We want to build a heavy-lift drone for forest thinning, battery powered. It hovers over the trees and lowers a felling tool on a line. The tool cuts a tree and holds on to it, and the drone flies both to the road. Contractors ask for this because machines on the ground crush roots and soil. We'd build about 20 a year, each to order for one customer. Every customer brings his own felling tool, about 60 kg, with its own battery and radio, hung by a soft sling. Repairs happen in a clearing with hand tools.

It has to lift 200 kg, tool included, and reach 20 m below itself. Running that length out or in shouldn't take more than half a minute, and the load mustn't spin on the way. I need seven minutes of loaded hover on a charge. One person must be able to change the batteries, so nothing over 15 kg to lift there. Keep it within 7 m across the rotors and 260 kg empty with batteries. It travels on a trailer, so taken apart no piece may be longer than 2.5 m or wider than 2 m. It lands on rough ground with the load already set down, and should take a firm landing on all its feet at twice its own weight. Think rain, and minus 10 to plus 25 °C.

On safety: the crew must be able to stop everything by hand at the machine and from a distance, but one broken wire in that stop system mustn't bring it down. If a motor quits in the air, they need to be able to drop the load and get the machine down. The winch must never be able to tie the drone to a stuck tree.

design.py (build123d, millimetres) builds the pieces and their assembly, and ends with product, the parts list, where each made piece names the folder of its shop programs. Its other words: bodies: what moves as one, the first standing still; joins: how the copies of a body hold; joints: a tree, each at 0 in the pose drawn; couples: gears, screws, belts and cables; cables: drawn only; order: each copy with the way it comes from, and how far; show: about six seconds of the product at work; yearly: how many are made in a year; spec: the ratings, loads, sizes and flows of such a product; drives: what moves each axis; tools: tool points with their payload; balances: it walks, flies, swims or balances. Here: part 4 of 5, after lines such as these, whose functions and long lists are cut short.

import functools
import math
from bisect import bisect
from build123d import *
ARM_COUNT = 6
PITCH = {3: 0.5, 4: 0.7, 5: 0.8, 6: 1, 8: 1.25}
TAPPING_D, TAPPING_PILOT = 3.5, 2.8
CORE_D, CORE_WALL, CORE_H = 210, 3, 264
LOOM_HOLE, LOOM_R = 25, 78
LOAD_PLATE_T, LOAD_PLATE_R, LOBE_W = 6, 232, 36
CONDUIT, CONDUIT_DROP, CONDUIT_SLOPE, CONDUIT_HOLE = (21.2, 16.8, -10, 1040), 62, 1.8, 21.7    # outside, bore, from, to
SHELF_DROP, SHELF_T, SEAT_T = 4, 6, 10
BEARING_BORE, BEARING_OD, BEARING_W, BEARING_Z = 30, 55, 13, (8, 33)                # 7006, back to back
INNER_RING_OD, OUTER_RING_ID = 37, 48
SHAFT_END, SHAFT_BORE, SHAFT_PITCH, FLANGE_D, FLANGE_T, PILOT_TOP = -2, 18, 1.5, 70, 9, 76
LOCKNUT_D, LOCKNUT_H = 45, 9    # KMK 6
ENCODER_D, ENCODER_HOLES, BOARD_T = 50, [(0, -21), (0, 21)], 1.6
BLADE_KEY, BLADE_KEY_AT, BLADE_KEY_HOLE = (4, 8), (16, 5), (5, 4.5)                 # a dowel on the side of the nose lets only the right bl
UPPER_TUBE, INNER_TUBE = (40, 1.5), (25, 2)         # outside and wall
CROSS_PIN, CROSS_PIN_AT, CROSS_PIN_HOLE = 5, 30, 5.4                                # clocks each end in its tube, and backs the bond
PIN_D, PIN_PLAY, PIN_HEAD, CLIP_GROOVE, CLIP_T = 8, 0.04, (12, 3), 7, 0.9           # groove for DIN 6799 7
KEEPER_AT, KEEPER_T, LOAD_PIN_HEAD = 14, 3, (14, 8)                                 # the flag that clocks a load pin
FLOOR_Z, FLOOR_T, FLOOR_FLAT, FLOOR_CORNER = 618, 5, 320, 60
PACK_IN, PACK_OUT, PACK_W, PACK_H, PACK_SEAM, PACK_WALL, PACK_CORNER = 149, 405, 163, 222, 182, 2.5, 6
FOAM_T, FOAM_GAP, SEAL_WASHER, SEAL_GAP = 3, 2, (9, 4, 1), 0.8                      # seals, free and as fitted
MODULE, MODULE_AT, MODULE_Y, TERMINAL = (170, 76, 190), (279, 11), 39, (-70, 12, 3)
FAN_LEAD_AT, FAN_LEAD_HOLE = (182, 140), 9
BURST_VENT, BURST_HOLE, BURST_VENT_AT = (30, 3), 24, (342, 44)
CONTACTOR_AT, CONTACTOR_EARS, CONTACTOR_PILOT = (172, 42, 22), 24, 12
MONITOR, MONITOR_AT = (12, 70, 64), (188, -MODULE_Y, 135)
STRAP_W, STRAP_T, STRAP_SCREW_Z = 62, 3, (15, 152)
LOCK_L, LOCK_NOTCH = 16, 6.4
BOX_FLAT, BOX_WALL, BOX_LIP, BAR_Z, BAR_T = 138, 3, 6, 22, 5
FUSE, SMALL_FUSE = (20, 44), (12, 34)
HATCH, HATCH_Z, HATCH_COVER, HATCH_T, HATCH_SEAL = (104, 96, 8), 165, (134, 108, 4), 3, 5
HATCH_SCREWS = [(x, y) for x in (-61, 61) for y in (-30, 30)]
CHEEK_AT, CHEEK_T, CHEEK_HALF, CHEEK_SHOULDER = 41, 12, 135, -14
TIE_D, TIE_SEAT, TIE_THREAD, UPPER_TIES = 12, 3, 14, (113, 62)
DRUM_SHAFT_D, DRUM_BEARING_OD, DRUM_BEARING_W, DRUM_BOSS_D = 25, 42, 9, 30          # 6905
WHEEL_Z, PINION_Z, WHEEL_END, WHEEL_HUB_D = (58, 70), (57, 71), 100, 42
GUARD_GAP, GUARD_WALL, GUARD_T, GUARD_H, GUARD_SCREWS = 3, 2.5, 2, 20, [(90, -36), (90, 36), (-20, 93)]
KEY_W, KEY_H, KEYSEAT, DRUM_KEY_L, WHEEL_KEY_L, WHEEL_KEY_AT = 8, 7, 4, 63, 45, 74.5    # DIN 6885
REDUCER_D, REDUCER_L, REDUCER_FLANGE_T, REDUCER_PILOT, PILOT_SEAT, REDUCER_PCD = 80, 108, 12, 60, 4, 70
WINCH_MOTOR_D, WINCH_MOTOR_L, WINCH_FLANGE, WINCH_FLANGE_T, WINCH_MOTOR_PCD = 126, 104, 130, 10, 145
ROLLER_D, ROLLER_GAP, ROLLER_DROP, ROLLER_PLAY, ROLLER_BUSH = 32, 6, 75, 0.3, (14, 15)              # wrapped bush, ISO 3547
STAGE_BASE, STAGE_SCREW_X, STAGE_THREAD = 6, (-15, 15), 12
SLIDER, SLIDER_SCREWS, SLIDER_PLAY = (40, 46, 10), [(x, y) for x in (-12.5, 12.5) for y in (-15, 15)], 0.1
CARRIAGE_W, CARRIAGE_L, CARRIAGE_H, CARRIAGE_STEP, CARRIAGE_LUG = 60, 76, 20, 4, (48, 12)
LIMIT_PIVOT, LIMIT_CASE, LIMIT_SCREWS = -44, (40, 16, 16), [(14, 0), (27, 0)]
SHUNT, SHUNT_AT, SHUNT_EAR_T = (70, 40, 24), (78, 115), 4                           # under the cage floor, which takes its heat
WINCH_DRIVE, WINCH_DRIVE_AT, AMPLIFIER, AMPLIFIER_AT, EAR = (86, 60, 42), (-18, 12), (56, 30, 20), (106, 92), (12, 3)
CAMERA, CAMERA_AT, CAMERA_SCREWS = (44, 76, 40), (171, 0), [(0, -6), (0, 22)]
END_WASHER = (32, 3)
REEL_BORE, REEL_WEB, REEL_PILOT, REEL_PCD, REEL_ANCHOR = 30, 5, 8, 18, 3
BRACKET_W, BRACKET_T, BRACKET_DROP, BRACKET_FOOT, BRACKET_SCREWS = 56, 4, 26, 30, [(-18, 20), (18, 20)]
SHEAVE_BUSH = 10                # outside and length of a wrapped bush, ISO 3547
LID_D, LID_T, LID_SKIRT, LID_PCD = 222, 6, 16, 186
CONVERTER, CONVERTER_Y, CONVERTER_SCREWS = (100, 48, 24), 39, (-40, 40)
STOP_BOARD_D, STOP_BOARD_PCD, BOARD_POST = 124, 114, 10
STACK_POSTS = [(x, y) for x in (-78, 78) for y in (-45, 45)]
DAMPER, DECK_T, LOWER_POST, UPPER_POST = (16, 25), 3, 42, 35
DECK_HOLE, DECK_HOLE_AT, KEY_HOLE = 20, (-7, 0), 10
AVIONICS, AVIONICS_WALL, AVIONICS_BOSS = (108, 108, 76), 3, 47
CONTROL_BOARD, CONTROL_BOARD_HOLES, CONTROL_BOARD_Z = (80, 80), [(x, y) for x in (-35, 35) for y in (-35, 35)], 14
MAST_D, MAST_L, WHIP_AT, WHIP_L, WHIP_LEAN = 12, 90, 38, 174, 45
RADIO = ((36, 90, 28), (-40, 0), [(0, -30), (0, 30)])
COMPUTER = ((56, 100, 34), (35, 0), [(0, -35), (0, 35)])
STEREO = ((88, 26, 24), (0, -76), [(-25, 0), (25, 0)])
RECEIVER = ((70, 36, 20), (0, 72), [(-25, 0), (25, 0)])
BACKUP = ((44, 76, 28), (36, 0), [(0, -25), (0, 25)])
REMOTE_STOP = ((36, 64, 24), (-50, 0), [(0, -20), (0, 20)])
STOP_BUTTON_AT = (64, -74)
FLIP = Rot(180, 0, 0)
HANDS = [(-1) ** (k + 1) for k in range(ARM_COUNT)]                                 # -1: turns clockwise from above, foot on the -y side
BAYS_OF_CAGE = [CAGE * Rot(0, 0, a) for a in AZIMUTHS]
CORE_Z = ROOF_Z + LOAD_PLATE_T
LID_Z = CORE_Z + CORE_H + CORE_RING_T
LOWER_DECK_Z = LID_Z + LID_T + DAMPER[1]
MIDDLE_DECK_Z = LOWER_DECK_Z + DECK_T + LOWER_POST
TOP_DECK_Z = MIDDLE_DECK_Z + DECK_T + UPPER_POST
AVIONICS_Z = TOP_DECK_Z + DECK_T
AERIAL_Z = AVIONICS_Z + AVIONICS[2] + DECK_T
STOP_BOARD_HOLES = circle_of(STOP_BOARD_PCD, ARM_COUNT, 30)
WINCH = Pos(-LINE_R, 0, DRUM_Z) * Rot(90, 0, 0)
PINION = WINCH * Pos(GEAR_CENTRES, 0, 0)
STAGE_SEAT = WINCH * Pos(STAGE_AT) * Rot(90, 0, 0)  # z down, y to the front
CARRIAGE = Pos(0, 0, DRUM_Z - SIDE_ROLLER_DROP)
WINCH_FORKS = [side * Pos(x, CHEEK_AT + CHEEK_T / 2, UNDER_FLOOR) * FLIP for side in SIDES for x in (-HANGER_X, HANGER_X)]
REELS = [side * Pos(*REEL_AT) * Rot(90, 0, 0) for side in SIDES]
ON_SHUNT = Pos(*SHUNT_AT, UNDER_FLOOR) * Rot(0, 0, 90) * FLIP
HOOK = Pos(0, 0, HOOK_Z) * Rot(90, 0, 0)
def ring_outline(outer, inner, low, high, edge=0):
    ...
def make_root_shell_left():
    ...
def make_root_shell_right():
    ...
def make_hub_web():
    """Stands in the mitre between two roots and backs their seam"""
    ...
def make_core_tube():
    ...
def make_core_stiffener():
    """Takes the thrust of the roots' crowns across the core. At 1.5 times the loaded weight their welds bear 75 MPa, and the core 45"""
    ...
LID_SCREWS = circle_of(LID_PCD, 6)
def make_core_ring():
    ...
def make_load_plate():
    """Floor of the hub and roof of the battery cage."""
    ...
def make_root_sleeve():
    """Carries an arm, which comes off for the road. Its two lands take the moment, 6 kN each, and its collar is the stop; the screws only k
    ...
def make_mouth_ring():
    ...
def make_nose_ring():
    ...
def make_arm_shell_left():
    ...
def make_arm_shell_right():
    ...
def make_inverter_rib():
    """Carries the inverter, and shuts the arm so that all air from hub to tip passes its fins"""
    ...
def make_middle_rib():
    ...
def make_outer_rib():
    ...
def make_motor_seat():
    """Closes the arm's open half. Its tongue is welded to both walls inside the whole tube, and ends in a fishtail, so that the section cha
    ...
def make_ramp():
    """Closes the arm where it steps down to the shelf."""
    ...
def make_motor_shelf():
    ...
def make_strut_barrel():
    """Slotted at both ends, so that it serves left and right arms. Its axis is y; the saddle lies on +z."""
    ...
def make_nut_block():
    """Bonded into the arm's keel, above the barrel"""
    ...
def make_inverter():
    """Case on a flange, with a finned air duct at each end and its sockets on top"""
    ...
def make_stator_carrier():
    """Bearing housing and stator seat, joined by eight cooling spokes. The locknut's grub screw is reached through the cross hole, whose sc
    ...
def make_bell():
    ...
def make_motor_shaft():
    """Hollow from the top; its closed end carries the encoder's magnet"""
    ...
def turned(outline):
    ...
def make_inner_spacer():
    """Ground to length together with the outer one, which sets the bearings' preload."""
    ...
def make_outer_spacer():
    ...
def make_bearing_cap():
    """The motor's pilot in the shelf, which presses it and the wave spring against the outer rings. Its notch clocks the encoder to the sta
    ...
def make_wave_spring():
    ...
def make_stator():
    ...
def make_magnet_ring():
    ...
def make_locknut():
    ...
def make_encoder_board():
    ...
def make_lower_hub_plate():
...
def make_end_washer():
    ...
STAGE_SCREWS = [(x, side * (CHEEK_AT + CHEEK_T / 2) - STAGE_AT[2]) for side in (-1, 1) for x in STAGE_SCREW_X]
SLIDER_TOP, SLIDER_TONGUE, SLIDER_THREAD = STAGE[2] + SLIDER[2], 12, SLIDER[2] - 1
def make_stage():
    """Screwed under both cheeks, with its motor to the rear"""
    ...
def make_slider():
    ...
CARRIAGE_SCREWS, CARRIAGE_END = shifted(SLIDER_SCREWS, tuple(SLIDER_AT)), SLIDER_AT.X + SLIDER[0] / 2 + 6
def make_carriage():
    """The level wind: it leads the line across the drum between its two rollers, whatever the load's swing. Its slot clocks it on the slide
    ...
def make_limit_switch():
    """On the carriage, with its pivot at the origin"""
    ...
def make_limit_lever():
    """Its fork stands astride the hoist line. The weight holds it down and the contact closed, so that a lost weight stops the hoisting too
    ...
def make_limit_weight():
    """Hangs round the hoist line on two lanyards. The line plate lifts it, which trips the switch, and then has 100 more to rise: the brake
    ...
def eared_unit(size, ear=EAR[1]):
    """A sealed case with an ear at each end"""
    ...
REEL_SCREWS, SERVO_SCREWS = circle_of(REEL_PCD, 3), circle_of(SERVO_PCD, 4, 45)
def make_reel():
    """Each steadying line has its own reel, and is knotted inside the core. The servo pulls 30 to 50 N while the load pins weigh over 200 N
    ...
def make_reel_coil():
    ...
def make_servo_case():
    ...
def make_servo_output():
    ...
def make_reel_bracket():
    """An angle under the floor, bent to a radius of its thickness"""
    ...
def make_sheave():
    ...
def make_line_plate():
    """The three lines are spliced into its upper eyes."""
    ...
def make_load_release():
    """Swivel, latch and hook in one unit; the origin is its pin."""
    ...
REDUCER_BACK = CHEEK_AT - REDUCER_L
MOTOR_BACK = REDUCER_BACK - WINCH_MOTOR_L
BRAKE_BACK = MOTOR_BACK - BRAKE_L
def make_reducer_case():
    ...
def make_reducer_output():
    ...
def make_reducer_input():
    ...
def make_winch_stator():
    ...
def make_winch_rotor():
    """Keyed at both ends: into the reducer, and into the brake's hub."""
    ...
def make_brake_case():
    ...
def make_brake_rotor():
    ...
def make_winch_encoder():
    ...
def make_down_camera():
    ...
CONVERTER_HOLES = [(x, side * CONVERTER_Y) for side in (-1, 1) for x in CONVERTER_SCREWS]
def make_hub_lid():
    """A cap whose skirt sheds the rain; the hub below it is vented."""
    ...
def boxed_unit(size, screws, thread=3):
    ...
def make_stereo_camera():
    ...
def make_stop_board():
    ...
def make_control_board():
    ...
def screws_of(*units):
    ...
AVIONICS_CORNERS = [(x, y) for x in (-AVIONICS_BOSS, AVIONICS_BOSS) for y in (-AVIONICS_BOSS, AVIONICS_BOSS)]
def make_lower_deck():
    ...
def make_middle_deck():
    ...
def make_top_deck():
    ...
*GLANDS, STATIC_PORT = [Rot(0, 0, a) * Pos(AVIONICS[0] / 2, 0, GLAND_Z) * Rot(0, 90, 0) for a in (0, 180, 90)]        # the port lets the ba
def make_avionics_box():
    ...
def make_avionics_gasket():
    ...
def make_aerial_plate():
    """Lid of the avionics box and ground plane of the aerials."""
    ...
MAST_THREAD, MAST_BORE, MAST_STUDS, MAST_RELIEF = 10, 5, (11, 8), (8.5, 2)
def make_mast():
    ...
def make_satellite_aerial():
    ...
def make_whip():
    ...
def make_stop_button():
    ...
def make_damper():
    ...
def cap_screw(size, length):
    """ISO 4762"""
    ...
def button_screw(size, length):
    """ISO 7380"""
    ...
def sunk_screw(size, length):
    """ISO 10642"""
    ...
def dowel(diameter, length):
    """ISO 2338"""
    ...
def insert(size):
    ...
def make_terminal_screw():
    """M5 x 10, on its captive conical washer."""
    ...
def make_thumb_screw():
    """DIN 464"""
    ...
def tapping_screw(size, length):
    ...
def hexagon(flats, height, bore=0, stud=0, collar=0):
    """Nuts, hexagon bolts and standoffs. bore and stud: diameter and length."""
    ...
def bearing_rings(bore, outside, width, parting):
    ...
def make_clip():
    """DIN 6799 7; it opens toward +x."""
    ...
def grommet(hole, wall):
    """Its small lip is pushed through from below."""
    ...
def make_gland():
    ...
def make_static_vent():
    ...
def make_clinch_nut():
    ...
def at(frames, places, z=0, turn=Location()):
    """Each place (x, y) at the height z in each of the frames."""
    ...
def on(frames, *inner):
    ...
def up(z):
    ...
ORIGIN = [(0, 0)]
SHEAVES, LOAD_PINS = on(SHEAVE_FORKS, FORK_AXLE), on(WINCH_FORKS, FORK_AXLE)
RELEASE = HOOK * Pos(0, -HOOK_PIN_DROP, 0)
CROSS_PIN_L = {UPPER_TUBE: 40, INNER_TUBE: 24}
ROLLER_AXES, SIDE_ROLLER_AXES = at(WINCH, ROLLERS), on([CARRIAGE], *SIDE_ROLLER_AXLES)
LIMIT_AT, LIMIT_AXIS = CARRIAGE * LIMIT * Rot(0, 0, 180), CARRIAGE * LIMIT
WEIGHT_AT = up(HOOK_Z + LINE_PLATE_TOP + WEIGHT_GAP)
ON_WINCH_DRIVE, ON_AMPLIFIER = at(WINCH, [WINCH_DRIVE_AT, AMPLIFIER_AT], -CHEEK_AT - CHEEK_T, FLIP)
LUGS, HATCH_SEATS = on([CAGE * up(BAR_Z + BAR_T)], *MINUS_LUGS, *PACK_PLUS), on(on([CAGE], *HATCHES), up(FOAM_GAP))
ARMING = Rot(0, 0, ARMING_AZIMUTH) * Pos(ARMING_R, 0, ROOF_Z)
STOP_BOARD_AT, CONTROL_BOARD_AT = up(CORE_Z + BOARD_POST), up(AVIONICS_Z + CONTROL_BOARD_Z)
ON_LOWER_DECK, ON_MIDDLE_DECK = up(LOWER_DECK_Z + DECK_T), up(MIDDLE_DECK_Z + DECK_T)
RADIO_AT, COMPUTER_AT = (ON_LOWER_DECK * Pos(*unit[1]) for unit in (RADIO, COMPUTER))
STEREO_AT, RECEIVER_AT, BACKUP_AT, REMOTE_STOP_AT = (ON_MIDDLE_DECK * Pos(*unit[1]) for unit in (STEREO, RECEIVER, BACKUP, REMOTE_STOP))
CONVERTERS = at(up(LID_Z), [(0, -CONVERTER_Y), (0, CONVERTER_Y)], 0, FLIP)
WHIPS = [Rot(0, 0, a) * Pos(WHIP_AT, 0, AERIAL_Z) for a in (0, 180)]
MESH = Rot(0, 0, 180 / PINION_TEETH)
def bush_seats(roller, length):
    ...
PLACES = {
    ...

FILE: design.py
    "Hatch cover": HATCH_SEATS, "Hatch gasket": on(HATCH_SEATS, up(-FOAM_T)), "Hatch screw": at(HATCH_SEATS, HATCH_SCREWS, HATCH_T),
    "Pack socket": on(BAYS_OF_CAGE, SOCKET), "Socket screw": at(on(BAYS_OF_CAGE, SOCKET), PLUG_SCREWS, 3),
    "Arming socket": [ARMING], "Arming plug": [ARMING * up(-36)], "Panel nut": [ARMING * up(LOAD_PLATE_T), Pos(*STOP_BUTTON_AT, MIDDLE_DECK_Z) * FLIP],
    # packs
    "Pack case": BAYS_OF_CAGE, "Pack lid": BAYS_OF_CAGE, "Pack gasket": on(BAYS_OF_CAGE, up(PACK_SEAM + FOAM_GAP - FOAM_T)),
    "Pack lid screw": on(on(BAYS_OF_CAGE, *LUG_SEATS), up(SEAL_GAP)), "Pack washer": on(on(BAYS_OF_CAGE, *LUG_SEATS), up((SEAL_GAP - SEAL_WASHER[2]) / 2)),
    "Pack strap": on(BAYS_OF_CAGE, STRAP), "Strap insert": on(BAYS_OF_CAGE, *STRAP_SEATS), "Strap screw": on(on(BAYS_OF_CAGE, *STRAP_SEATS), up(STRAP_T)),
    "Cooler": on(BAYS_OF_CAGE, *COOLERS), "Cooler gasket": on(on(BAYS_OF_CAGE, *COOLERS), up(COOLER_SEAT - FOAM_T)), "Fan grommet": on(on(BAYS_OF_CAGE, *FAN_LEADS), FLIP),
    "Burst vent": at(BAYS_OF_CAGE, [BURST_VENT_AT], PACK_WALL),
    "Cell module": at(BAYS_OF_CAGE, [(MODULE_AT[0], -MODULE_Y), (MODULE_AT[0], MODULE_Y)], MODULE_AT[1]),
    "Pack fuse": at(BAYS_OF_CAGE, [(PACK_TERMINALS[0][0], 0)], MODULE_TOP + TERMINAL[2]),
    "Cell terminal screw": [bay * Pos(x, y, MODULE_TOP + TERMINAL[2] + 2 * (abs(y) < MODULE_Y)) for bay in BAYS_OF_CAGE for x, y in PACK_TERMINALS],
    "Contactor": on(BAYS_OF_CAGE, Pos(*CONTACTOR_AT)), "Contactor screw": at(BAYS_OF_CAGE, CONTACTOR_SCREWS, CONTACTOR_AT[2] + 3),
    "Cell monitor": on(BAYS_OF_CAGE, Pos(*MONITOR_AT)), "Pack plug": on(BAYS_OF_CAGE, PLUG), "Plug screw": at(on(BAYS_OF_CAGE, PLUG), PLUG_SCREWS),
    # winch
    "Front cheek": [WINCH * up(CHEEK_AT)], "Rear cheek": [WINCH * up(-CHEEK_AT)], "Drum": [WINCH], "Drum shaft": [WINCH], "Line coil": [WINCH],
    "Tie": at(WINCH, TIES), "Tie screw": at(WINCH, TIES, CHEEK_AT + CHEEK_T) + at(WINCH, TIES, -CHEEK_AT - CHEEK_T, FLIP),
    "Load pin": LOAD_PINS, "Keeper screw": on(WINCH_FORKS, KEEPER_SEAT * up(KEEPER_T)),
    "Drum key": [WINCH * key_frame(0)], "Wheel key": [WINCH * key_frame(WHEEL_KEY_AT)], "Gear wheel": [WINCH], "Pinion": [PINION * MESH],
    "Drum bearing inner ring": [WINCH * up(DRUM_SHAFT_HEAD), WINCH * up(CHEEK_AT)], "Drum bearing outer ring": [WINCH * up(DRUM_SHAFT_HEAD), WINCH * up(CHEEK_AT)],
    "End washer": [WINCH * up(WHEEL_END), PINION * up(PINION_END)], "End screw": on([WINCH * up(WHEEL_END), PINION * up(PINION_END)], up(END_WASHER[1])),
    "Guard plate": [WINCH * up(GUARD_Z), WINCH * up(GUARD_Z + GUARD_T + GUARD_H)], "Guard rim": [WINCH * up(GUARD_Z + GUARD_T)],
    "Guard screw": at(WINCH, GUARD_SCREWS, GUARD_Z + 2 * GUARD_T + GUARD_H),
    "Reducer case": [PINION], "Reducer output": [PINION * MESH], "Reducer input": [PINION], "Reducer screw": at(PINION, REDUCER_SCREWS, CHEEK_AT + CHEEK_T),
    "Winch motor stator": [PINION], "Winch motor rotor": [PINION], "Winch motor screw": at(PINION, WINCH_MOTOR_SCREWS, REDUCER_BACK - WINCH_FLANGE_T, FLIP),
    "Winch brake": [PINION], "Brake rotor": [PINION], "Brake screw": at(PINION, BRAKE_SCREWS, BRAKE_BACK, FLIP),
    "Winch encoder": [PINION], "Winch encoder screw": at(PINION, WINCH_ENCODER_SCREWS, BRAKE_BACK - 10, FLIP),
    "Winch inverter": [ON_WINCH_DRIVE], "Load amplifier": [ON_AMPLIFIER], "Ear screw": at(ON_WINCH_DRIVE, ears_of(WINCH_DRIVE), EAR[1]) + at(ON_AMPLIFIER, ears_of(AMPLIFIER), EAR[1]),
    "Roller": on(ROLLER_AXES, up(-ROLLER[2] / 2)), "Roller bush": on(ROLLER_AXES, *bush_seats(ROLLER, ROLLER_BUSH[1])),
    "Side roller": on(SIDE_ROLLER_AXES, up(-SIDE_ROLLER[2] / 2)), "Side roller bush": on(SIDE_ROLLER_AXES, *bush_seats(SIDE_ROLLER, SHEAVE_BUSH)),
    "Level wind stage": [STAGE_SEAT], "Level wind slider": [STAGE_SEAT], "Carriage": [CARRIAGE],
    "Stage screw": at(STAGE_SEAT, STAGE_SCREWS, STAGE_BASE), "Carriage screw": at(CARRIAGE, CARRIAGE_SCREWS, -CARRIAGE_H / 2, FLIP),
    "Limit switch": [LIMIT_AT], "Limit lever": [LIMIT_AXIS], "Limit screw": at(LIMIT_AT, LIMIT_SCREWS, LIMIT_CASE[2]), "Limit weight": [WEIGHT_AT],
    "Down camera": at(WINCH, [CAMERA_AT], CHEEK_AT + CHEEK_T), "Camera screw": at(WINCH, shifted(CAMERA_SCREWS, CAMERA_AT), CHEEK_AT, FLIP),
    # steadying lines and hook
    "Reel": REELS, "Reel coil": REELS, "Reel screw": at(REELS, REEL_SCREWS, REEL_HALF - REEL_WEB, FLIP), "Reel servo case": REELS, "Reel servo output": REELS,
    "Reel bracket": BRACKETS, "Servo screw": at(BRACKETS, SERVO_SCREWS, BRACKET_T), "Bracket screw": on(BRACKETS, *BRACKET_SEATS),
    "Shunt regulator": [ON_SHUNT], "Shunt screw": at(ON_SHUNT, ears_of(SHUNT), SHUNT_EAR_T),
    "Sheave": SHEAVES, "Sheave bush": SHEAVES, "Line plate": [HOOK], "Load release": [RELEASE],
    # hub electrics and instrument stack
    "Stop board": [STOP_BOARD_AT], "Board post": at(up(CORE_Z), STOP_BOARD_HOLES), "Stop board screw": at(STOP_BOARD_AT, STOP_BOARD_HOLES, BOARD_T),
    "Hub lid": [up(LID_Z)], "Lid screw": at(up(LID_Z), LID_SCREWS, LID_T),
    "Converter": CONVERTERS, "Converter screw": at(up(LID_Z), CONVERTER_HOLES, LID_T), "Damper": at(up(LID_Z), STACK_POSTS, LID_T),
    "Lower deck": [up(LOWER_DECK_Z)], "Middle deck": [up(MIDDLE_DECK_Z)], "Top deck": [up(TOP_DECK_Z)],
    "Lower post": at(ON_LOWER_DECK, STACK_POSTS), "Upper post": at(ON_MIDDLE_DECK, STACK_POSTS), "Top deck screw": at(up(AVIONICS_Z), STACK_POSTS),
    "Deck grommet": at([up(LOWER_DECK_Z), up(MIDDLE_DECK_Z)], [DECK_HOLE_AT]),
    "Radio": [RADIO_AT], "Vision computer": [COMPUTER_AT], "Stereo camera": [STEREO_AT], "Satellite receiver": [RECEIVER_AT], "Backup battery": [BACKUP_AT], "Remote stop": [REMOTE_STOP_AT],
    "Unit screw": at(up(LOWER_DECK_Z), screws_of(RADIO, COMPUTER), 0, FLIP) + at(up(MIDDLE_DECK_Z), screws_of(STEREO, RECEIVER, BACKUP, REMOTE_STOP), 0, FLIP),
    "Stop button": at(ON_MIDDLE_DECK, [STOP_BUTTON_AT]), "Avionics box": [up(AVIONICS_Z)], "Aerial plate": [up(AERIAL_Z - DECK_T)],
    "Avionics screw": at(up(TOP_DECK_Z), AVIONICS_CORNERS, 0, FLIP) + at(up(AERIAL_Z), AVIONICS_CORNERS, SEAL_GAP),
    "Avionics gasket": [up(AERIAL_Z - DECK_T - FOAM_T)], "Avionics washer": at(up(AERIAL_Z), AVIONICS_CORNERS, (SEAL_GAP - SEAL_WASHER[2]) / 2),
    "Control board": [CONTROL_BOARD_AT], "Control board screw": at(CONTROL_BOARD_AT, CONTROL_BOARD_HOLES, BOARD_T),
    "Gland": on([up(AVIONICS_Z)], *GLANDS), "Static vent": [up(AVIONICS_Z) * STATIC_PORT], "Gland nut": on(on([up(AVIONICS_Z)], *GLANDS, STATIC_PORT), up(-AVIONICS_WALL) * FLIP),
    "Mast": [up(AERIAL_Z)], "Mast nut": [up(AERIAL_Z - DECK_T) * FLIP], "Satellite aerial": [up(AERIAL_Z + MAST_L)],
    "Whip aerial": WHIPS, "Whip nut": on(WHIPS, up(-DECK_T) * FLIP),
}


if __name__ == "__main__":
    motor_inner, motor_outer = bearing_rings(BEARING_BORE, BEARING_OD, BEARING_W, INNER_RING_OD)
    drum_inner, drum_outer = bearing_rings(DRUM_SHAFT_D, DRUM_BEARING_OD, DRUM_BEARING_W, DRUM_BOSS_D)

    def copies_of(piece, name):
        return [place * piece for place in PLACES[name]]

    assembly = Compound(children=[
        *copies_of(make_cage_floor(), "Cage floor"),  # Cage floor
        *copies_of(make_load_plate(), "Load plate"),  # Load plate
        *copies_of(make_core_tube(), "Core tube"),  # Core tube
        *copies_of(make_core_ring(), "Core ring"),  # Core ring
        *copies_of(make_core_stiffener(), "Core stiffener"),  # Core stiffener
        *copies_of(make_hub_web(), "Hub web"),  # Hub web
        *copies_of(make_root_shell_left(), "Root shell left"),  # Root shell left
        *copies_of(make_root_shell_right(), "Root shell right"),  # Root shell right
        *copies_of(make_root_sleeve(), "Root sleeve"),  # Root sleeve
        *copies_of(grommet(LOOM_HOLE, CORE_WALL + 1.2), "Core grommet"),  # Core grommet
        *copies_of(grommet(LOOM_HOLE, LOAD_PLATE_T), "Loom grommet"),  # Loom grommet
        *copies_of(make_arm_shell_left(), "Arm shell left"),  # Arm shell left
        *copies_of(make_arm_shell_right(), "Arm shell right"),  # Arm shell right
        *copies_of(make_mouth_ring(), "Mouth ring"),  # Mouth ring
        *copies_of(make_nose_ring(), "Nose ring"),  # Nose ring
        *copies_of(make_inverter_rib(), "Inverter rib"),  # Inverter rib
        *copies_of(make_middle_rib(), "Middle rib"),  # Middle rib
        *copies_of(make_outer_rib(), "Outer rib"),  # Outer rib
        *copies_of(make_ramp(), "Ramp"),  # Ramp
        *copies_of(make_motor_seat(), "Motor seat"),  # Motor seat
        *copies_of(make_nut_block(), "Nut block"),  # Nut block
        *copies_of(make_strut_barrel(), "Strut barrel"),  # Strut barrel
        *copies_of(cap_screw(6, 40), "Barrel screw"),  # Barrel screw
        *copies_of(button_screw(6, 16), "Arm screw"),  # Arm screw
        *copies_of(turned(ring_outline(*CONDUIT)), "Conduit"),  # Conduit
        *copies_of(make_inverter(), "Inverter"),  # Inverter
        *copies_of(cap_screw(4, 10), "Inverter screw"),  # Inverter screw
        *copies_of(make_motor_shelf(), "Motor shelf"),  # Motor shelf
        *copies_of(cap_screw(6, 16), "Shelf screw"),  # Shelf screw
        *copies_of(cap_screw(8, 20), "Carrier screw"),  # Carrier screw
        *copies_of(make_stator_carrier(), "Stator carrier"),  # Stator carrier
        *copies_of(make_stator(), "Motor stator"),  # Motor stator
        *copies_of(make_bearing_cap(), "Bearing cap"),  # Bearing cap
        *copies_of(make_wave_spring(), "Wave spring"),  # Wave spring
        *copies_of(cap_screw(4, 25), "Cap screw"),  # Cap screw
        *copies_of(motor_outer, "Motor bearing outer ring"),  # Motor bearing outer ring
        *copies_of(motor_inner, "Motor bearing inner ring"),  # Motor bearing inner ring
        *copies_of(make_outer_spacer(), "Outer spacer"),  # Outer spacer
        *copies_of(make_inner_spacer(), "Inner spacer"),  # Inner spacer
        *copies_of(make_motor_shaft(), "Motor shaft"),  # Motor shaft
        *copies_of(make_bell(), "Bell"),  # Bell
        *copies_of(make_magnet_ring(), "Magnet ring"),  # Magnet ring
        *copies_of(sunk_screw(5, 20), "Bell screw"),  # Bell screw
        *copies_of(make_locknut(), "Locknut"),  # Locknut
        *copies_of(turned([(0, 0), (3, 0), (3, 3), (0, 3)]), "Encoder magnet"),  # Encoder magnet
        *copies_of(make_encoder_board(), "Encoder board"),  # Encoder board
        *copies_of(button_screw(3, 6), "Encoder screw"),  # Encoder screw
        *copies_of(grommet(DECK_HOLE, SHELF_T), "Plate grommet"),  # Plate grommet
        *copies_of(make_lower_hub_plate(), "Lower hub plate"),  # Lower hub plate
        *copies_of(make_hub_block(), "Hub block"),  # Hub block
        *copies_of(make_upper_hub_plate(), "Upper hub plate"),  # Upper hub plate
        *copies_of(button_screw(8, 50), "Hub screw"),  # Hub screw
        *copies_of(make_blade_cw(), "Blade clockwise"),  # Blade clockwise
        *copies_of(make_blade_ccw(), "Blade anticlockwise"),  # Blade anticlockwise
        *copies_of(make_blade_bush(), "Blade bush"),  # Blade bush
        *copies_of(dowel(*BLADE_KEY), "Blade dowel"),  # Blade dowel
        *copies_of(cap_screw(6, 40), "Blade bolt"),  # Blade bolt
        *copies_of(hexagon(10, 5.2, (6, 7), collar=1.8), "Blade nut"),  # Blade nut
        *copies_of(make_upper_strut(), "Upper strut"),  # Upper strut
        *copies_of(make_inner_strut(), "Inner strut"),  # Inner strut
        *copies_of(make_upper_strut_end(), "Upper strut end"),  # Upper strut end
        *copies_of(make_inner_strut_end(), "Inner strut end"),  # Inner strut end
        *copies_of(dowel(CROSS_PIN, CROSS_PIN_L[UPPER_TUBE]), "Upper cross pin"),  # Upper cross pin
        *copies_of(dowel(CROSS_PIN, CROSS_PIN_L[INNER_TUBE]), "Inner cross pin"),  # Inner cross pin
        *copies_of(make_foot(), "Foot"),  # Foot
        *copies_of(make_foot_pad(), "Foot pad"),  # Foot pad
        *copies_of(make_fork(), "Fork"),  # Fork
        *copies_of(make_barrel_pin(), "Barrel pin"),  # Barrel pin
        *copies_of(make_fork_pin(), "Fork pin"),  # Fork pin
        *copies_of(make_roller_pin(), "Roller pin"),  # Roller pin
        *copies_of(make_clip(), "Clip"),  # Clip
        *copies_of(make_cage_frame(), "Cage frame"),  # Cage frame
        *copies_of(cap_screw(6, 25), "Frame bolt"),  # Frame bolt
        *copies_of(button_screw(6, 16), "Frame screw"),  # Frame screw
        *copies_of(make_clinch_nut(), "Frame nut"),  # Frame nut
        *copies_of(sunk_screw(6, 16), "Fork screw"),  # Fork screw
        *copies_of(make_rail(), "Rail"),  # Rail
        *copies_of(sunk_screw(5, 12), "Rail screw"),  # Rail screw
        *copies_of(make_thumb_screw(), "Lock screw"),  # Lock screw
        *copies_of(make_catch_body(), "Catch body"),  # Catch body
        *copies_of(make_catch_pin(), "Catch pin"),  # Catch pin

        *copies_of(make_busbar_box(), "Busbar box"),  # Busbar box
        *copies_of(make_box_gasket(), "Box gasket"),  # Box gasket
        *copies_of(button_screw(5, 8), "Box screw"),  # Box screw
        *copies_of(make_hatch_cover(), "Hatch cover"),  # Hatch cover
        *copies_of(make_hatch_gasket(), "Hatch gasket"),  # Hatch gasket
        *copies_of(tapping_screw(TAPPING_D, 13), "Hatch screw"),  # Hatch screw
        *copies_of(grommet(DECK_HOLE, FLOOR_T), "Floor grommet"),  # Floor grommet
        *copies_of(make_minus_bar(), "Minus bar"),  # Minus bar
        *copies_of(make_plus_bar(), "Plus bar"),  # Plus bar
        *copies_of(tapping_screw(TAPPING_D, 16), "Bar screw"),  # Bar screw
        *copies_of(make_lug(), "Lug"),  # Lug
        *copies_of(make_terminal_screw(), "Bar terminal screw"),  # Bar terminal screw
        *copies_of(stud_fuse(*FUSE), "Branch fuse"),  # Branch fuse
        *copies_of(stud_fuse(*SMALL_FUSE), "Converter fuse"),  # Converter fuse
        *copies_of(make_pack_socket(), "Pack socket"),  # Pack socket
        *copies_of(tapping_screw(TAPPING_D, 13), "Socket screw"),  # Socket screw
        *copies_of(make_arming_socket(), "Arming socket"),  # Arming socket
        *copies_of(make_arming_plug(), "Arming plug"),  # Arming plug
        *copies_of(hexagon(19, 4, (16, 4)), "Panel nut"),  # Panel nut
        *copies_of(make_pack_case(), "Pack case"),  # Pack case
        *copies_of(make_pack_lid(), "Pack lid"),  # Pack lid
        *copies_of(make_pack_gasket(), "Pack gasket"),  # Pack gasket
        *copies_of(turned(ring_outline(*SEAL_WASHER[:2], 0, SEAL_WASHER[2])), "Pack washer"),  # Pack washer
        *copies_of(make_pack_strap(), "Pack strap"),  # Pack strap
        *copies_of(tapping_screw(TAPPING_D, 13), "Pack lid screw"),  # Pack lid screw
        *copies_of(button_screw(5, 12), "Strap screw"),  # Strap screw
        *copies_of(insert(5), "Strap insert"),  # Strap insert
        *copies_of(make_cooler(), "Cooler"),  # Cooler
        *copies_of(make_cooler_gasket(), "Cooler gasket"),  # Cooler gasket
        *copies_of(grommet(FAN_LEAD_HOLE, PACK_WALL), "Fan grommet"),  # Fan grommet
        *copies_of(make_burst_vent(), "Burst vent"),  # Burst vent
        *copies_of(make_cell_module(), "Cell module"),  # Cell module
        *copies_of(make_pack_fuse(), "Pack fuse"),  # Pack fuse
        *copies_of(button_screw(6, 10), "Cell terminal screw"),  # Cell terminal screw
        *copies_of(make_contactor(), "Contactor"),  # Contactor
        *copies_of(tapping_screw(TAPPING_D, 13), "Contactor screw"),  # Contactor screw
        *copies_of(make_cell_monitor(), "Cell monitor"),  # Cell monitor
        *copies_of(make_pack_plug(), "Pack plug"),  # Pack plug
        *copies_of(button_screw(4, 8), "Plug screw"),  # Plug screw
        *copies_of(make_front_cheek(), "Front cheek"),  # Front cheek
        *copies_of(make_rear_cheek(), "Rear cheek"),  # Rear cheek
        *copies_of(make_tie(), "Tie"),  # Tie
        *copies_of(sunk_screw(6, 20), "Tie screw"),  # Tie screw
        *copies_of(make_drum(), "Drum"),  # Drum
        *copies_of(make_drum_shaft(), "Drum shaft"),  # Drum shaft
        *copies_of(make_line_coil(), "Line coil"),  # Line coil
        *copies_of(key(DRUM_KEY_L), "Drum key"),  # Drum key
        *copies_of(key(WHEEL_KEY_L), "Wheel key"),  # Wheel key
        *copies_of(make_gear_wheel(), "Gear wheel"),  # Gear wheel
        *copies_of(make_pinion(), "Pinion"),  # Pinion
        *copies_of(drum_inner, "Drum bearing inner ring"),  # Drum bearing inner ring
        *copies_of(drum_outer, "Drum bearing outer ring"),  # Drum bearing outer ring
        *copies_of(make_end_washer(), "End washer"),  # End washer
        *copies_of(button_screw(6, 16), "End screw"),  # End screw
        *copies_of(make_guard_plate(), "Guard plate"),  # Guard plate
        *copies_of(make_guard_rim(), "Guard rim"),  # Guard rim
        *copies_of(button_screw(4, 30), "Guard screw"),  # Guard screw
        *copies_of(make_reducer_case(), "Reducer case"),  # Reducer case
        *copies_of(make_reducer_output(), "Reducer output"),  # Reducer output
        *copies_of(make_reducer_input(), "Reducer input"),  # Reducer input
        *copies_of(sunk_screw(6, 20), "Reducer screw"),  # Reducer screw
        *copies_of(make_winch_stator(), "Winch motor stator"),  # Winch motor stator
        *copies_of(make_winch_rotor(), "Winch motor rotor"),  # Winch motor rotor
        *copies_of(cap_screw(8, 20), "Winch motor screw"),  # Winch motor screw
        *copies_of(make_brake_case(), "Winch brake"),  # Winch brake
        *copies_of(make_brake_rotor(), "Brake rotor"),  # Brake rotor
        *copies_of(cap_screw(5, 55), "Brake screw"),  # Brake screw
        *copies_of(make_winch_encoder(), "Winch encoder"),  # Winch encoder
        *copies_of(button_screw(3, 16), "Winch encoder screw"),  # Winch encoder screw
        *copies_of(eared_unit(WINCH_DRIVE), "Winch inverter"),  # Winch inverter
        *copies_of(eared_unit(AMPLIFIER), "Load amplifier"),  # Load amplifier
        *copies_of(cap_screw(4, 10), "Ear screw"),  # Ear screw
        *copies_of(make_roller(), "Roller"),  # Roller
        *copies_of(wrapped_bush(TIE_D, *ROLLER_BUSH), "Roller bush"),  # Roller bush
        *copies_of(make_side_roller(), "Side roller"),  # Side roller
        *copies_of(wrapped_bush(PIN_D, SHEAVE_BUSH, SHEAVE_BUSH), "Side roller bush"),  # Side roller bush
        *copies_of(make_stage(), "Level wind stage"),  # Level wind stage
        *copies_of(make_slider(), "Level wind slider"),  # Level wind slider
        *copies_of(cap_screw(5, 16), "Stage screw"),  # Stage screw
        *copies_of(make_carriage(), "Carriage"),  # Carriage
        *copies_of(cap_screw(5, 16), "Carriage screw"),  # Carriage screw
        *copies_of(make_limit_switch(), "Limit switch"),  # Limit switch
        *copies_of(make_limit_lever(), "Limit lever"),  # Limit lever
        *copies_of(cap_screw(4, 25), "Limit screw"),  # Limit screw
        *copies_of(make_limit_weight(), "Limit weight"),  # Limit weight
        *copies_of(make_down_camera(), "Down camera"),  # Down camera
        *copies_of(button_screw(4, 20), "Camera screw"),  # Camera screw
        *copies_of(make_reel(), "Reel"),  # Reel
        *copies_of(make_reel_coil(), "Reel coil"),  # Reel coil
        *copies_of(cap_screw(4, 12), "Reel screw"),  # Reel screw
        *copies_of(make_servo_case(), "Reel servo case"),  # Reel servo case
        *copies_of(make_servo_output(), "Reel servo output"),  # Reel servo output
        *copies_of(make_reel_bracket(), "Reel bracket"),  # Reel bracket
        *copies_of(cap_screw(4, 10), "Servo screw"),  # Servo screw
        *copies_of(button_screw(5, 8), "Bracket screw"),  # Bracket screw
        *copies_of(eared_unit(SHUNT, SHUNT_EAR_T), "Shunt regulator"),  # Shunt regulator
        *copies_of(button_screw(4, 8), "Shunt screw"),  # Shunt screw
        *copies_of(make_sheave(), "Sheave"),  # Sheave
        *copies_of(wrapped_bush(PIN_D, SHEAVE_BUSH, SHEAVE_BUSH), "Sheave bush"),  # Sheave bush
        *copies_of(make_load_pin(), "Load pin"),  # Load pin
        *copies_of(button_screw(4, 8), "Keeper screw"),  # Keeper screw
        *copies_of(make_line_plate(), "Line plate"),  # Line plate
        *copies_of(make_load_release(), "Load release"),  # Load release
        *copies_of(make_stop_board(), "Stop board"),  # Stop board
        *copies_of(hexagon(5.5, BOARD_POST, (3, 8), (3, 6)), "Board post"),  # Board post
        *copies_of(button_screw(3, 6), "Stop board screw"),  # Stop board screw
        *copies_of(make_hub_lid(), "Hub lid"),  # Hub lid
        *copies_of(button_screw(5, 16), "Lid screw"),  # Lid screw
        *copies_of(boxed_unit(CONVERTER, [(x, 0) for x in CONVERTER_SCREWS], 4), "Converter"),  # Converter
        *copies_of(button_screw(4, 12), "Converter screw"),  # Converter screw
        *copies_of(make_damper(), "Damper"),  # Damper
        *copies_of(make_lower_deck(), "Lower deck"),  # Lower deck
        *copies_of(make_middle_deck(), "Middle deck"),  # Middle deck
        *copies_of(make_top_deck(), "Top deck"),  # Top deck
        *copies_of(hexagon(7, LOWER_POST, (4, 8), (4, 9)), "Lower post"),  # Lower post
        *copies_of(hexagon(7, UPPER_POST, (4, 8), (4, 9)), "Upper post"),  # Upper post
        *copies_of(button_screw(4, 10), "Top deck screw"),  # Top deck screw
        *copies_of(grommet(DECK_HOLE, DECK_T), "Deck grommet"),  # Deck grommet
        *copies_of(boxed_unit(RADIO[0], RADIO[2]), "Radio"),  # Radio
        *copies_of(boxed_unit(COMPUTER[0], COMPUTER[2]), "Vision computer"),  # Vision computer
        *copies_of(make_stereo_camera(), "Stereo camera"),  # Stereo camera
        *copies_of(boxed_unit(RECEIVER[0], RECEIVER[2]), "Satellite receiver"),  # Satellite receiver
        *copies_of(boxed_unit(BACKUP[0], BACKUP[2]), "Backup battery"),  # Backup battery
        *copies_of(boxed_unit(REMOTE_STOP[0], REMOTE_STOP[2]), "Remote stop"),  # Remote stop
        *copies_of(button_screw(3, 8), "Unit screw"),  # Unit screw
        *copies_of(make_stop_button(), "Stop button"),  # Stop button
        *copies_of(make_avionics_box(), "Avionics box"),  # Avionics box
        *copies_of(make_aerial_plate(), "Aerial plate"),  # Aerial plate
        *copies_of(tapping_screw(TAPPING_D, 13), "Avionics screw"),  # Avionics screw
        *copies_of(make_avionics_gasket(), "Avionics gasket"),  # Avionics gasket
        *copies_of(turned(ring_outline(*SEAL_WASHER[:2], 0, SEAL_WASHER[2])), "Avionics washer"),  # Avionics washer
        *copies_of(make_control_board(), "Control board"),  # Control board
        *copies_of(tapping_screw(2.9, 9.5), "Control board screw"),  # Control board screw
        *copies_of(make_gland(), "Gland"),  # Gland
        *copies_of(make_static_vent(), "Static vent"),  # Static vent
        *copies_of(hexagon(15, 4, (12, 4)), "Gland nut"),  # Gland nut
        *copies_of(make_mast(), "Mast"),  # Mast
        *copies_of(hexagon(16, 5, (MAST_THREAD, 5)), "Mast nut"),  # Mast nut
        *copies_of(make_satellite_aerial(), "Satellite aerial"),  # Satellite aerial
        *copies_of(make_whip(), "Whip aerial"),  # Whip aerial
        *copies_of(hexagon(10, 3.2, (6, 3.2)), "Whip nut"),  # Whip nut
    ])

# ================================================================ pieces
ALUMINIUM, HARD_ALUMINIUM, SHEET = "aluminium 6061-T6", "aluminium 7075-T6", "aluminium 5052-H32"
STAINLESS, ALLOY_STEEL = "stainless steel 303", "alloy steel 42CrMo4"
CARBON, BLADE_GREY, CASE, LINE = "#34353b paint", "#3f414b paint", "#222028 plastic", "#8d9496 plastic"
PALE, DARK, GOLD, TEAL, YELLOW_ZINC = "anodised aluminium", "#222226 anodised aluminium", "#b8862e anodised aluminium", "#12808a anodised aluminium", "#b8923a zinc steel"


REDUCER = "planetary reducer size 80, 5:1, 110 Nm, 4 kN on its output bearings"
WINCH_MOTOR = "brushless servo motor size 130, 355 V 3.5 kW 9 Nm 3800 rpm, duty S3 25%"
BRAKE = "spring-applied holding brake size 08, 12 Nm, 24 V 25 W, with keyed hub"
REEL_SERVO = "torque-controlled servo actuator with its driver, 24 V 60 W, 0.02 to 1.1 Nm set by CAN, 2.5 Nm peak, 450 rpm"
LEVEL_WIND = "sealed ball screw stage size 26 with its servo motor and driver, stroke 60, 700 N, 1000 N peak, 25 mm/s, 24 V 20 W"
LIMIT_SWITCH, CATCH = "sealed limit switch with sprung fork lever, 0.03 Nm, 24 V 1 A", "spring index plunger M8x1, pin 5"


def made(folder, material, finish):
    return {"folder": folder, "material": material, "finish": finish}


def unit(name, grams, finish, material, threads=()):
    return {"bought": name, "grams": grams, "finish": finish, "material": material, "threads": list(threads)}


def thread(male, size, start, end, pitch=None):
    return {"male": male, "d": size, "pitch": pitch or PITCH[size], "from": list(start), "to": list(end)}


def tapped_in(places, size, z, depth):
    return [thread(False, size, (x, y, z), (x, y, z + depth)) for x, y in places]


def standoff(size, height, stud):
    return [thread(True, size, (0, 0, 0), (0, 0, -stud)), thread(False, size, (0, 0, height), (0, 0, height - 8))]


PIECES = {
    "Cage floor": made("cage_floor", HARD_ALUMINIUM, PALE),
    "Load plate": made("load_plate", ALUMINIUM, CARBON),
    "Core tube": made("core_tube", ALUMINIUM, CARBON),
    "Core ring": made("core_ring", ALUMINIUM, CARBON),
    "Core stiffener": made("core_stiffener", ALUMINIUM, CARBON),
    "Hub web": made("hub_web", SHEET, CARBON),
    "Root shell left": made("root_shell_left", SHEET, CARBON),
    "Root shell right": made("root_shell_right", SHEET, CARBON),
    "Root sleeve": made("root_sleeve", ALUMINIUM, CARBON),
    "Core grommet": unit("rubber grommet 25 x 4", 3, "black rubber", "rubber EPDM"),
    "Loom grommet": unit("rubber grommet 25 x 6", 4, "black rubber", "rubber EPDM"),
    "Arm shell left": made("arm_shell_left", SHEET, CARBON),
    "Arm shell right": made("arm_shell_right", SHEET, CARBON),
    "Mouth ring": made("mouth_ring", ALUMINIUM, DARK),
    "Nose ring": made("nose_ring", ALUMINIUM, DARK),
    "Inverter rib": made("inverter_rib", SHEET, CARBON),
    "Middle rib": made("middle_rib", SHEET, CARBON),
    "Outer rib": made("outer_rib", SHEET, CARBON),
    "Ramp": made("ramp", SHEET, CARBON),
    "Motor seat": made("motor_seat", ALUMINIUM, CARBON),
    "Nut block": made("nut_block", ALUMINIUM, "aluminium"),
    "Strut barrel": made("strut_barrel", ALUMINIUM, PALE),
    "Barrel screw": {"bought": "ISO4762 M6x40"},
    "Arm screw": {"bought": "ISO7380 M6x16"},
    "Conduit": unit("corrugated conduit NW 17, 1050 long", 55, "black plastic", "PA6"),
    "Inverter": unit("three-phase inverter 400 V 80 A peak with its own fans; isolated enable, CAN, PWM, encoder and thermistor inputs", 750, DARK, "aluminium"),
    "Inverter screw": {"bought": "ISO4762 M4x10"},
    "Motor shelf": made("motor_shelf", HARD_ALUMINIUM, DARK),
    "Shelf screw": {"bought": "ISO4762 M6x16"},
    "Carrier screw": {"bought": "ISO4762 M8x20"},
    "Stator carrier": made("stator_carrier", ALUMINIUM, PALE),
    "Motor stator": unit("frameless outrunner motor 180 x 28, 355 V 11 kW 65 Nm, with thermistor", 2600, "#3a2a22 plastic", "steel"),
    "Bearing cap": made("bearing_cap", ALUMINIUM, PALE),
    "Wave spring": {**unit("wave spring washer 49.4 x 54.6 x 0.5 for a 55 bore", 2, "steel", "spring steel"), "flexible": True},
    "Cap screw": {"bought": "ISO4762 M4x25"},
    "Motor bearing outer ring": unit("angular contact ball bearing 7006 2RS 30x55x13", 85, "steel", "steel"),
    "Motor bearing inner ring": unit("angular contact ball bearing 7006 2RS 30x55x13", 35, "steel", "steel"),
    "Outer spacer": made("outer_spacer", STAINLESS, "stainless steel"),
    "Inner spacer": made("inner_spacer", STAINLESS, "stainless steel"),
    "Motor shaft": made("motor_shaft", ALLOY_STEEL, "zinc steel"),
    "Bell": made("bell", ALUMINIUM, PALE),
    "Magnet ring": unit("frameless outrunner motor 180 x 28, 355 V 11 kW 65 Nm, with thermistor", 940, "steel", "steel"),
    "Bell screw": {"bought": "ISO10642 M5x20"},
    "Locknut": unit("self-locking bearing nut KMK 6 M30x1.5", 50, "zinc steel", "steel", [thread(False, BEARING_BORE, (0, 0, 0), (0, 0, LOCKNUT_H), SHAFT_PITCH)]),
    "Encoder magnet": unit("encoder magnet 6 x 3, magnetised across its diameter", 0.6, "nickel", "steel"),
    "Encoder board": made("encoder_board", "FR4", "green plastic"),
    "Encoder screw": {"bought": "ISO7380 M3x6"},
    "Plate grommet": unit("rubber grommet 20 x 6", 3, "black rubber", "rubber EPDM"),
    "Lower hub plate": made("lower_hub_plate", ALUMINIUM, DARK),
    "Hub block": made("hub_block", ALUMINIUM, DARK),
    "Upper hub plate": made("upper_hub_plate", ALUMINIUM, DARK),
    "Hub screw": {"bought": "ISO7380 M8x50"},
    "Blade clockwise": made("blade_clockwise", "ash", BLADE_GREY),
    "Blade anticlockwise": made("blade_anticlockwise", "ash", BLADE_GREY),
    "Blade bush": made("blade_bush", STAINLESS, "stainless steel"),
    "Blade dowel": {"bought": "ISO2338 4x8"},
    "Blade bolt": {"bought": "ISO4762 M6x40"},
    "Blade nut": {"bought": "ISO7040 M6"},
    "Upper strut": made("upper_strut", ALUMINIUM, CARBON),
    "Inner strut": made("inner_strut", HARD_ALUMINIUM, CARBON),
    "Upper strut end": made("upper_strut_end", ALUMINIUM, PALE),
    "Inner strut end": made("inner_strut_end", ALUMINIUM, PALE),
    "Upper cross pin": {"bought": "ISO2338 5x40"},
    "Inner cross pin": {"bought": "ISO2338 5x24"},
    "Foot": made("foot", ALUMINIUM, PALE),
    "Foot pad": made("foot_pad", "rubber EPDM", "black rubber"),
    "Fork": made("fork", ALUMINIUM, PALE),
    "Barrel pin": made("barrel_pin", STAINLESS, "stainless steel"),
    "Fork pin": made("fork_pin", ALLOY_STEEL, "zinc steel"),
    "Roller pin": made("roller_pin", STAINLESS, "stainless steel"),
    "Clip": {"bought": "DIN6799 7"},
    "Cage frame": made("cage_frame", ALUMINIUM, DARK),
    "Frame bolt": {"bought": "ISO4762 M6x25"},
    "Frame screw": {"bought": "ISO7380 M6x16"},
    "Frame nut": {"bought": "CLINCH M6"},
    "Fork screw": {"bought": "ISO10642 M6x16"},
    "Rail": made("rail", HARD_ALUMINIUM, DARK),
    "Rail screw": {"bought": "ISO10642 M5x12"},
    "Lock screw": unit("knurled thumb screw DIN 464 M5x16 with locking patch and lanyard", 16, "stainless steel", "stainless steel", [thread(True, 5, (0, 0, 0), (0, 0, -LOCK_L))]),
    "Catch body": unit(CATCH, 7, "stainless steel", "stainless steel", [thread(True, 8, (0, 0, 0), (0, 0, FLOOR_T - 0.5), 1)]),
    "Catch pin": unit(CATCH, 6, "black plastic", "stainless steel"),
    "Busbar box": made("busbar_box", "PA12", CASE),
    "Box gasket": made("box_gasket", "foam", "black rubber"),
    "Box screw": {"bought": "ISO7380 M5x8"},
    "Hatch cover": made("hatch_cover", "PC V0", CASE),
    "Hatch gasket": made("hatch_gasket", "foam", "black rubber"),
    "Hatch screw": {"bought": "TAPPING 3.5x13"},
    "Floor grommet": unit("rubber grommet 20 x 5", 3, "black rubber", "rubber EPDM"),
    "Minus bar": made("minus_bar", "copper", "tin"),
    "Plus bar": made("plus_bar", "copper", "tin"),
    "Bar screw": {"bought": "TAPPING 3.5x16"},
    "Lug": unit("right-angle tube lug M5, 10 mm2", 5, "tin", "copper"),
    "Bar terminal screw": unit("socket screw M5x10 with captive conical washer", 3, "zinc steel", "steel", [thread(True, 5, (0, 0, 0), (0, 0, -8.8))]),
    "Branch fuse": unit("stud fuse 80 A 500 V DC", 45, "white ceramic", "ceramic", [thread(True, 5, (0, 0, 0), (0, 0, -BAR_T))]),
    "Converter fuse": unit("stud fuse 3 A 500 V DC", 15, "white ceramic", "ceramic", [thread(True, 5, (0, 0, 0), (0, 0, -BAR_T))]),
    "Pack socket": unit("sealed blind-mate socket 2 x 120 A 500 V with 6 signal pins, floating by 1.2", 60, "orange plastic", "PBT-GF30 V0"),
    "Socket screw": {"bought": "TAPPING 3.5x13"},
    "Arming socket": unit("two-pole panel socket M16 for an arming plug, 24 V 3 A", 25, "light grey plastic", "PA6", [thread(True, 16, (0, 0, 0), (0, 0, 14), 1), thread(False, 14, (0, 0, -36), (0, 0, -20), 1)]),
    "Arming plug": unit("two-pole screw-in arming plug M14 with ratchet lock and flag, 24 V 3 A", 15, "#b0233c plastic", "PA6", [thread(True, 14, (0, 0, 0), (0, 0, 15), 1)]),
    "Panel nut": unit("panel nut M16x1", 4, "nickel", "brass", [thread(False, 16, (0, 0, 0), (0, 0, 4), 1)]),
    "Pack case": made("pack_case", "PC-ABS V0", CASE),
    "Pack lid": made("pack_lid", "PA12", CASE),
    "Pack gasket": made("pack_gasket", "foam", "black rubber"),
    "Pack washer": unit("sealing washer 4 x 9 x 1", 0.1, "black rubber", "rubber EPDM"),
    "Pack strap": made("pack_strap", SHEET, PALE),
    "Pack lid screw": {"bought": "TAPPING 3.5x13"},
    "Strap screw": {"bought": "ISO7380 M5x12"},
    "Strap insert": {"bought": "INSERT M5x10"},
    "Cooler": unit("flanged heat sink 140 x 130 with guarded IP68 fan 120 x 15, 24 V 6 W, 0.1 K/W", 460, DARK, "aluminium"),
    "Cooler gasket": made("cooler_gasket", "foam", "black rubber"),
    "Fan grommet": unit("rubber grommet 9 x 2.5", 0.5, "black rubber", "rubber EPDM"),
    "Burst vent": unit("bond-in pressure relief vent 30 with breathing membrane, bursts at 0.2 bar", 2, "black plastic", "PBT-GF30 V0"),
    "Cell module": unit("lithium-ion battery module 48S 178 V 6.3 Ah with protection, thermistors, heater and an insulated cold plate", 5100, "#27507a plastic", "lithium cells", tapped_in(MODULE_POSTS, 6, MODULE[2] + TERMINAL[2], -12)),
    "Pack fuse": unit("bolt-on fuse 80 A 500 V DC", 30, "white ceramic", "ceramic"),
    "Cell terminal screw": {"bought": "ISO7380 M6x10"},
    "Contactor": unit("contactor 100 A 450 V DC, coil 24 V 2 W, with precharge", 150, "black plastic", "PA6-GF30 V0"),
    "Contactor screw": {"bought": "TAPPING 3.5x13"},
    "Cell monitor": unit("battery monitor and balancer 96S with insulation monitor and isolated CAN, 24 V 1 W, and an isolated 15 W fan supply", 110, "green plastic", "FR4"),
    "Pack plug": unit("blind-mate plug 2 x 120 A 500 V with 6 signal pins", 60, "orange plastic", "PBT-GF30 V0", tapped_in(PLUG_SCREWS, 4, -PACK_WALL, -PLUG_THREAD)),
    "Plug screw": {"bought": "ISO7380 M4x8"},
    "Front cheek": made("front_cheek", ALUMINIUM, DARK),
    "Rear cheek": made("rear_cheek", ALUMINIUM, DARK),
    "Tie": made("tie", STAINLESS, "stainless steel"),
    "Tie screw": {"bought": "ISO10642 M6x20"},
    "Drum": made("drum", HARD_ALUMINIUM, GOLD),
    "Drum shaft": made("drum_shaft", ALLOY_STEEL, "zinc steel"),
    "Line coil": unit("polyethylene braided line 4 mm, 27 m, 14 kN", 245, LINE, "HDPE"),
    "Drum key": unit("parallel key DIN 6885 A 8x7x63", 27, "steel", "steel"),
    "Wheel key": unit("parallel key DIN 6885 A 8x7x45", 19, "steel", "steel"),
    "Gear wheel": made("gear_wheel", ALLOY_STEEL, YELLOW_ZINC),
    "Pinion": made("pinion", ALLOY_STEEL, YELLOW_ZINC),
    "Drum bearing inner ring": unit("ball bearing 6905 2RS 25x42x9", 13, "steel", "steel"),
    "Drum bearing outer ring": unit("ball bearing 6905 2RS 25x42x9", 30, "steel", "steel"),
    "End washer": made("end_washer", STAINLESS, "stainless steel"),
    "End screw": {"bought": "ISO7380 M6x16"},
    "Guard plate": made("guard_plate", "PC", "clear"),
    "Guard rim": made("guard_rim", "PA12", CASE),
    "Guard screw": {"bought": "ISO7380 M4x30"},
    "Reducer case": unit(REDUCER, 1900, DARK, "steel", tapped_in(REDUCER_SCREWS, 6, CHEEK_AT, -10) + tapped_in(WINCH_MOTOR_SCREWS, 8, REDUCER_BACK, REDUCER_FLANGE_T)),
    "Reducer output": unit(REDUCER, 350, "steel", "steel", tapped_in(ORIGIN, 6, OUTPUT_END, -16)),
    "Reducer input": unit(REDUCER, 150, "steel", "steel"),
    "Reducer screw": {"bought": "ISO10642 M6x20"},
    "Winch motor stator": unit(WINCH_MOTOR, 3300, GOLD, "steel", tapped_in(BRAKE_SCREWS, 5, MOTOR_BACK, 12)),
    "Winch motor rotor": unit(WINCH_MOTOR, 1700, "steel", "steel"),
    "Winch motor screw": {"bought": "ISO4762 M8x20"},
    "Winch brake": unit(BRAKE, 1100, "blackened steel", "steel", tapped_in(WINCH_ENCODER_SCREWS, 3, BRAKE_BACK, 8)),
    "Brake rotor": unit(BRAKE, 130, "steel", "steel"),
    "Brake screw": {"bought": "ISO4762 M5x55"},
    "Winch encoder": unit("multiturn absolute encoder 5 V 0.3 W", 35, "black plastic", "PA6"),
    "Winch encoder screw": {"bought": "ISO7380 M3x16"},
    "Winch inverter": unit("sealed three-phase inverter 400 V 20 A peak with brake output; isolated enable, CAN, encoder and two hoist-inhibit inputs", 380, DARK, "aluminium"),
    "Load amplifier": unit("four-channel bridge amplifier with CAN and overload relay, 24 V 1 W", 60, DARK, "aluminium"),
    "Ear screw": {"bought": "ISO4762 M4x10"},
    "Roller": made("roller", HARD_ALUMINIUM, GOLD),
    "Roller bush": unit("PTFE-lined wrapped bush 12x14x15", 4, "bronze", "bronze"),
    "Side roller": made("side_roller", HARD_ALUMINIUM, GOLD),
    "Side roller bush": unit("PTFE-lined wrapped bush 8x10x10", 2, "bronze", "bronze"),
    "Level wind stage": unit(LEVEL_WIND, 900, DARK, "aluminium"),
    "Level wind slider": unit(LEVEL_WIND, 200, "steel", "steel", tapped_in(SLIDER_SCREWS, 5, SLIDER_TOP, -SLIDER_THREAD)),
    "Stage screw": {"bought": "ISO4762 M5x16"},
    "Carriage": made("carriage", ALUMINIUM, GOLD),
    "Carriage screw": {"bought": "ISO4762 M5x16"},
    "Limit switch": unit(LIMIT_SWITCH, 30, "black plastic", "PBT-GF30"),
    "Limit lever": unit(LIMIT_SWITCH, 13, "stainless steel", "stainless steel"),
    "Limit screw": {"bought": "ISO4762 M4x25"},
    "Limit weight": made("limit_weight", STAINLESS, "stainless steel"),
    "Down camera": unit("downward camera with laser rangefinder 24 V 4 W", 220, GOLD, "aluminium", tapped_in(CAMERA_SCREWS, 4, 0, 10)),
    "Camera screw": {"bought": "ISO7380 M4x20"},
    "Reel": made("reel", ALUMINIUM, GOLD),
    "Reel coil": unit("polyethylene braided line 2 mm, 28 m, 4 kN", 65, LINE, "HDPE"),
    "Reel screw": {"bought": "ISO4762 M4x12"},
    "Reel servo case": unit(REEL_SERVO, 260, DARK, "aluminium", tapped_in(SERVO_SCREWS, 4, SERVO_BACK, -8)),
    "Reel servo output": unit(REEL_SERVO, 40, "steel", "steel", tapped_in(REEL_SCREWS, 4, REEL_HALF, 8)),
    "Reel bracket": made("reel_bracket", SHEET, DARK),
    "Servo screw": {"bought": "ISO4762 M4x10"},
    "Bracket screw": {"bought": "ISO7380 M5x8"},
    "Shunt regulator": unit("sealed shunt regulator with its dump resistor, clamps 24 V at 26.5, 100 W for 30 s", 150, DARK, "aluminium"),
    "Shunt screw": {"bought": "ISO7380 M4x8"},
    "Sheave": made("sheave", ALUMINIUM, GOLD),
    "Sheave bush": unit("PTFE-lined wrapped bush 8x10x10", 2, "bronze", "bronze"),
    "Load pin": unit("load measuring pin 8 x 26 with keeper flag, 5 kN, 5 V", 22, "stainless steel", "stainless steel"),
    "Keeper screw": {"bought": "ISO7380 M4x8"},
    "Line plate": made("line_plate", HARD_ALUMINIUM, TEAL),
    "Load release": unit("swivel load hook 600 kg with self-contained remote release", 550, TEAL, "aluminium"),
    "Stop board": made("stop_board", "FR4", "green plastic"),
    "Board post": unit("hexagon standoff M3x10 male-female", 2, "nickel", "brass", standoff(3, BOARD_POST, 6)),
    "Stop board screw": {"bought": "ISO7380 M3x6"},
    "Hub lid": made("hub_lid", ALUMINIUM, PALE),
    "Lid screw": {"bought": "ISO7380 M5x16"},
    "Converter": unit("isolated DC converter 400 V to 24 V, 250 W, with reverse-blocking output", 240, "aluminium", "aluminium", tapped_in([(x, 0) for x in CONVERTER_SCREWS], 4, 0, 8)),
    "Converter screw": {"bought": "ISO7380 M4x12"},
    "Damper": unit("vibration mount 16 x 25 M4 male-female", 10, "black plastic", "steel", standoff(4, DAMPER[1], LID_T)),
    "Lower deck": made("lower_deck", SHEET, DARK),
    "Middle deck": made("middle_deck", SHEET, DARK),
    "Top deck": made("top_deck", SHEET, DARK),
    "Lower post": unit("hexagon standoff M4x42 male-female", 5, DARK, "aluminium", standoff(4, LOWER_POST, 9)),
    "Upper post": unit("hexagon standoff M4x35 male-female", 4, DARK, "aluminium", standoff(4, UPPER_POST, 9)),
    "Top deck screw": {"bought": "ISO7380 M4x10"},
    "Deck grommet": unit("rubber grommet 20 x 3", 2, "black rubber", "rubber EPDM"),
    "Radio": unit("data and video radio module with Ethernet, 24 V 8 W", 130, "white paint", "aluminium", tapped_in(RADIO[2], 3, 0, 8)),
    "Vision computer": unit("vision computer module 24 V 25 W in a finned case", 300, "white paint", "aluminium", tapped_in(COMPUTER[2], 3, 0, 8)),
    "Stereo camera": unit("stereo camera 5 V 2 W", 80, DARK, "aluminium", tapped_in(STEREO[2], 3, 0, 8)),
    "Satellite receiver": unit("dual-band RTK satellite receiver module 5 V 1 W", 70, DARK, "aluminium", tapped_in(RECEIVER[2], 3, 0, 8)),
    "Backup battery": unit("lithium-ion backup battery 22 V 1.1 Ah with protection, thermistor, charger and on-off button", 170, "black plastic", "lithium cells", tapped_in(BACKUP[2], 3, 0, 8)),
    "Remote stop": unit("two-channel radio stop receiver with latching contacts and built-in aerial, 24 V 1 W", 70, "black plastic", "ASA", tapped_in(REMOTE_STOP[2], 3, 0, 8)),
    "Unit screw": {"bought": "ISO7380 M3x8"},
    "Stop button": unit("emergency stop switch 16 mm, 24 V 3 A", 22, "#c0281e plastic", "PA6", [thread(True, 16, (0, 0, 0), (0, 0, -12), 1)]),
    "Avionics box": made("avionics_box", "PA12", "grey plastic"),
    "Aerial plate": made("aerial_plate", SHEET, DARK),
    "Avionics screw": {"bought": "TAPPING 3.5x13"},
    "Avionics gasket": made("avionics_gasket", "foam", "black rubber"),
    "Avionics washer": unit("sealing washer 4 x 9 x 1", 0.1, "black rubber", "rubber EPDM"),
    "Control board": made("control_board", "FR4", "green plastic"),
    "Control board screw": {"bought": "TAPPING 2.9x9.5"},
    "Gland": {"bought": "GLAND M12"},
    "Static vent": unit("screw-in membrane vent M12x1.5", 3, "black plastic", "PA6", [thread(True, 12, (0, 0, 0), (0, 0, -8), 1.5)]),
    "Gland nut": unit("gland locknut M12x1.5", 3, "nickel", "brass", [thread(False, 12, (0, 0, 0), (0, 0, 4), 1.5)]),
    "Mast": made("mast", ALUMINIUM, DARK),
    "Mast nut": {"bought": "ISO4035 M10x1"},
    "Satellite aerial": unit("helical satellite aerial with ground plane, M10x1", 45, "dark grey plastic", "ASA", [thread(False, MAST_THREAD, (0, 0, 0), (0, 0, 10), 1)]),
    "Whip aerial": unit("dipole whip aerial with swivel and bulkhead socket", 28, "black plastic", "TPU", [thread(True, 6, (0, 0, 0), (0, 0, -9))]),
    "Whip nut": {"bought": "ISO4035 M6"},
}


def xyz(vector):
    return [round(v, 4) for v in vector]


def some(name, first=0, count=None):
    """Copies of a piece by their numbers, counted from 0."""
    return [f"{name}-{k + 1}" for k in range(first, len(PLACES[name]) if count is None else first + count)]


def share(k, *names, among=ARM_COUNT):
    """The copies that belong to the k-th arm, pack or leg."""
    return [copy for name in names for each in [len(PLACES[name]) // among] for copy in some(name, k * each, each)]


def one(name, k=0):
    return f"{name}-{k + 1}"


def place_of(copy):
    name, number = copy.rsplit("-", 1)
    return PLACES[name][int(number) - 1]


def blades(k):
    return share(k // 2, "Blade clockwise" if HANDS[k] < 0 else "Blade anticlockwise", among=3)


# ================================================================ bodies, joins and joints
EACH = range(ARM_COUNT)
LEFT_RIGHT, FRONT_REAR = list(enumerate(("left", "right"))), list(enumerate(("front", "rear")))
CLIP_OF = dict(zip(some("Barrel pin") + some("Roller pin") + some("Fork pin"), some("Clip")))
BODIES = {"frame": []}
for k in EACH:
    BODIES[f"rotor {k + 1}"] = blades(k) + share(k, "Bell", "Magnet ring", "Motor shaft", "Bell screw", "Motor bearing inner ring", "Inner spacer", "Locknut", "Encoder magnet",
                                                 "Lower hub plate", "Hub block", "Upper hub plate", "Hub screw", "Blade bush", "Blade dowel", "Blade bolt", "Blade nut")
    BODIES[f"catch {k + 1}"] = [one("Catch pin", k)]
BODIES["drum"] = share(0, "Drum", "Drum shaft", "Line coil", "Drum key", "Wheel key", "Gear wheel", "Drum bearing inner ring", among=1) + [one("End washer"), one("End screw")]
BODIES["pinion"] = [one("Pinion"), one("Reducer output"), one("End washer", 1), one("End screw", 1)]
BODIES["winch rotor"] = [one("Winch motor rotor"), one("Reducer input"), one("Brake rotor")]
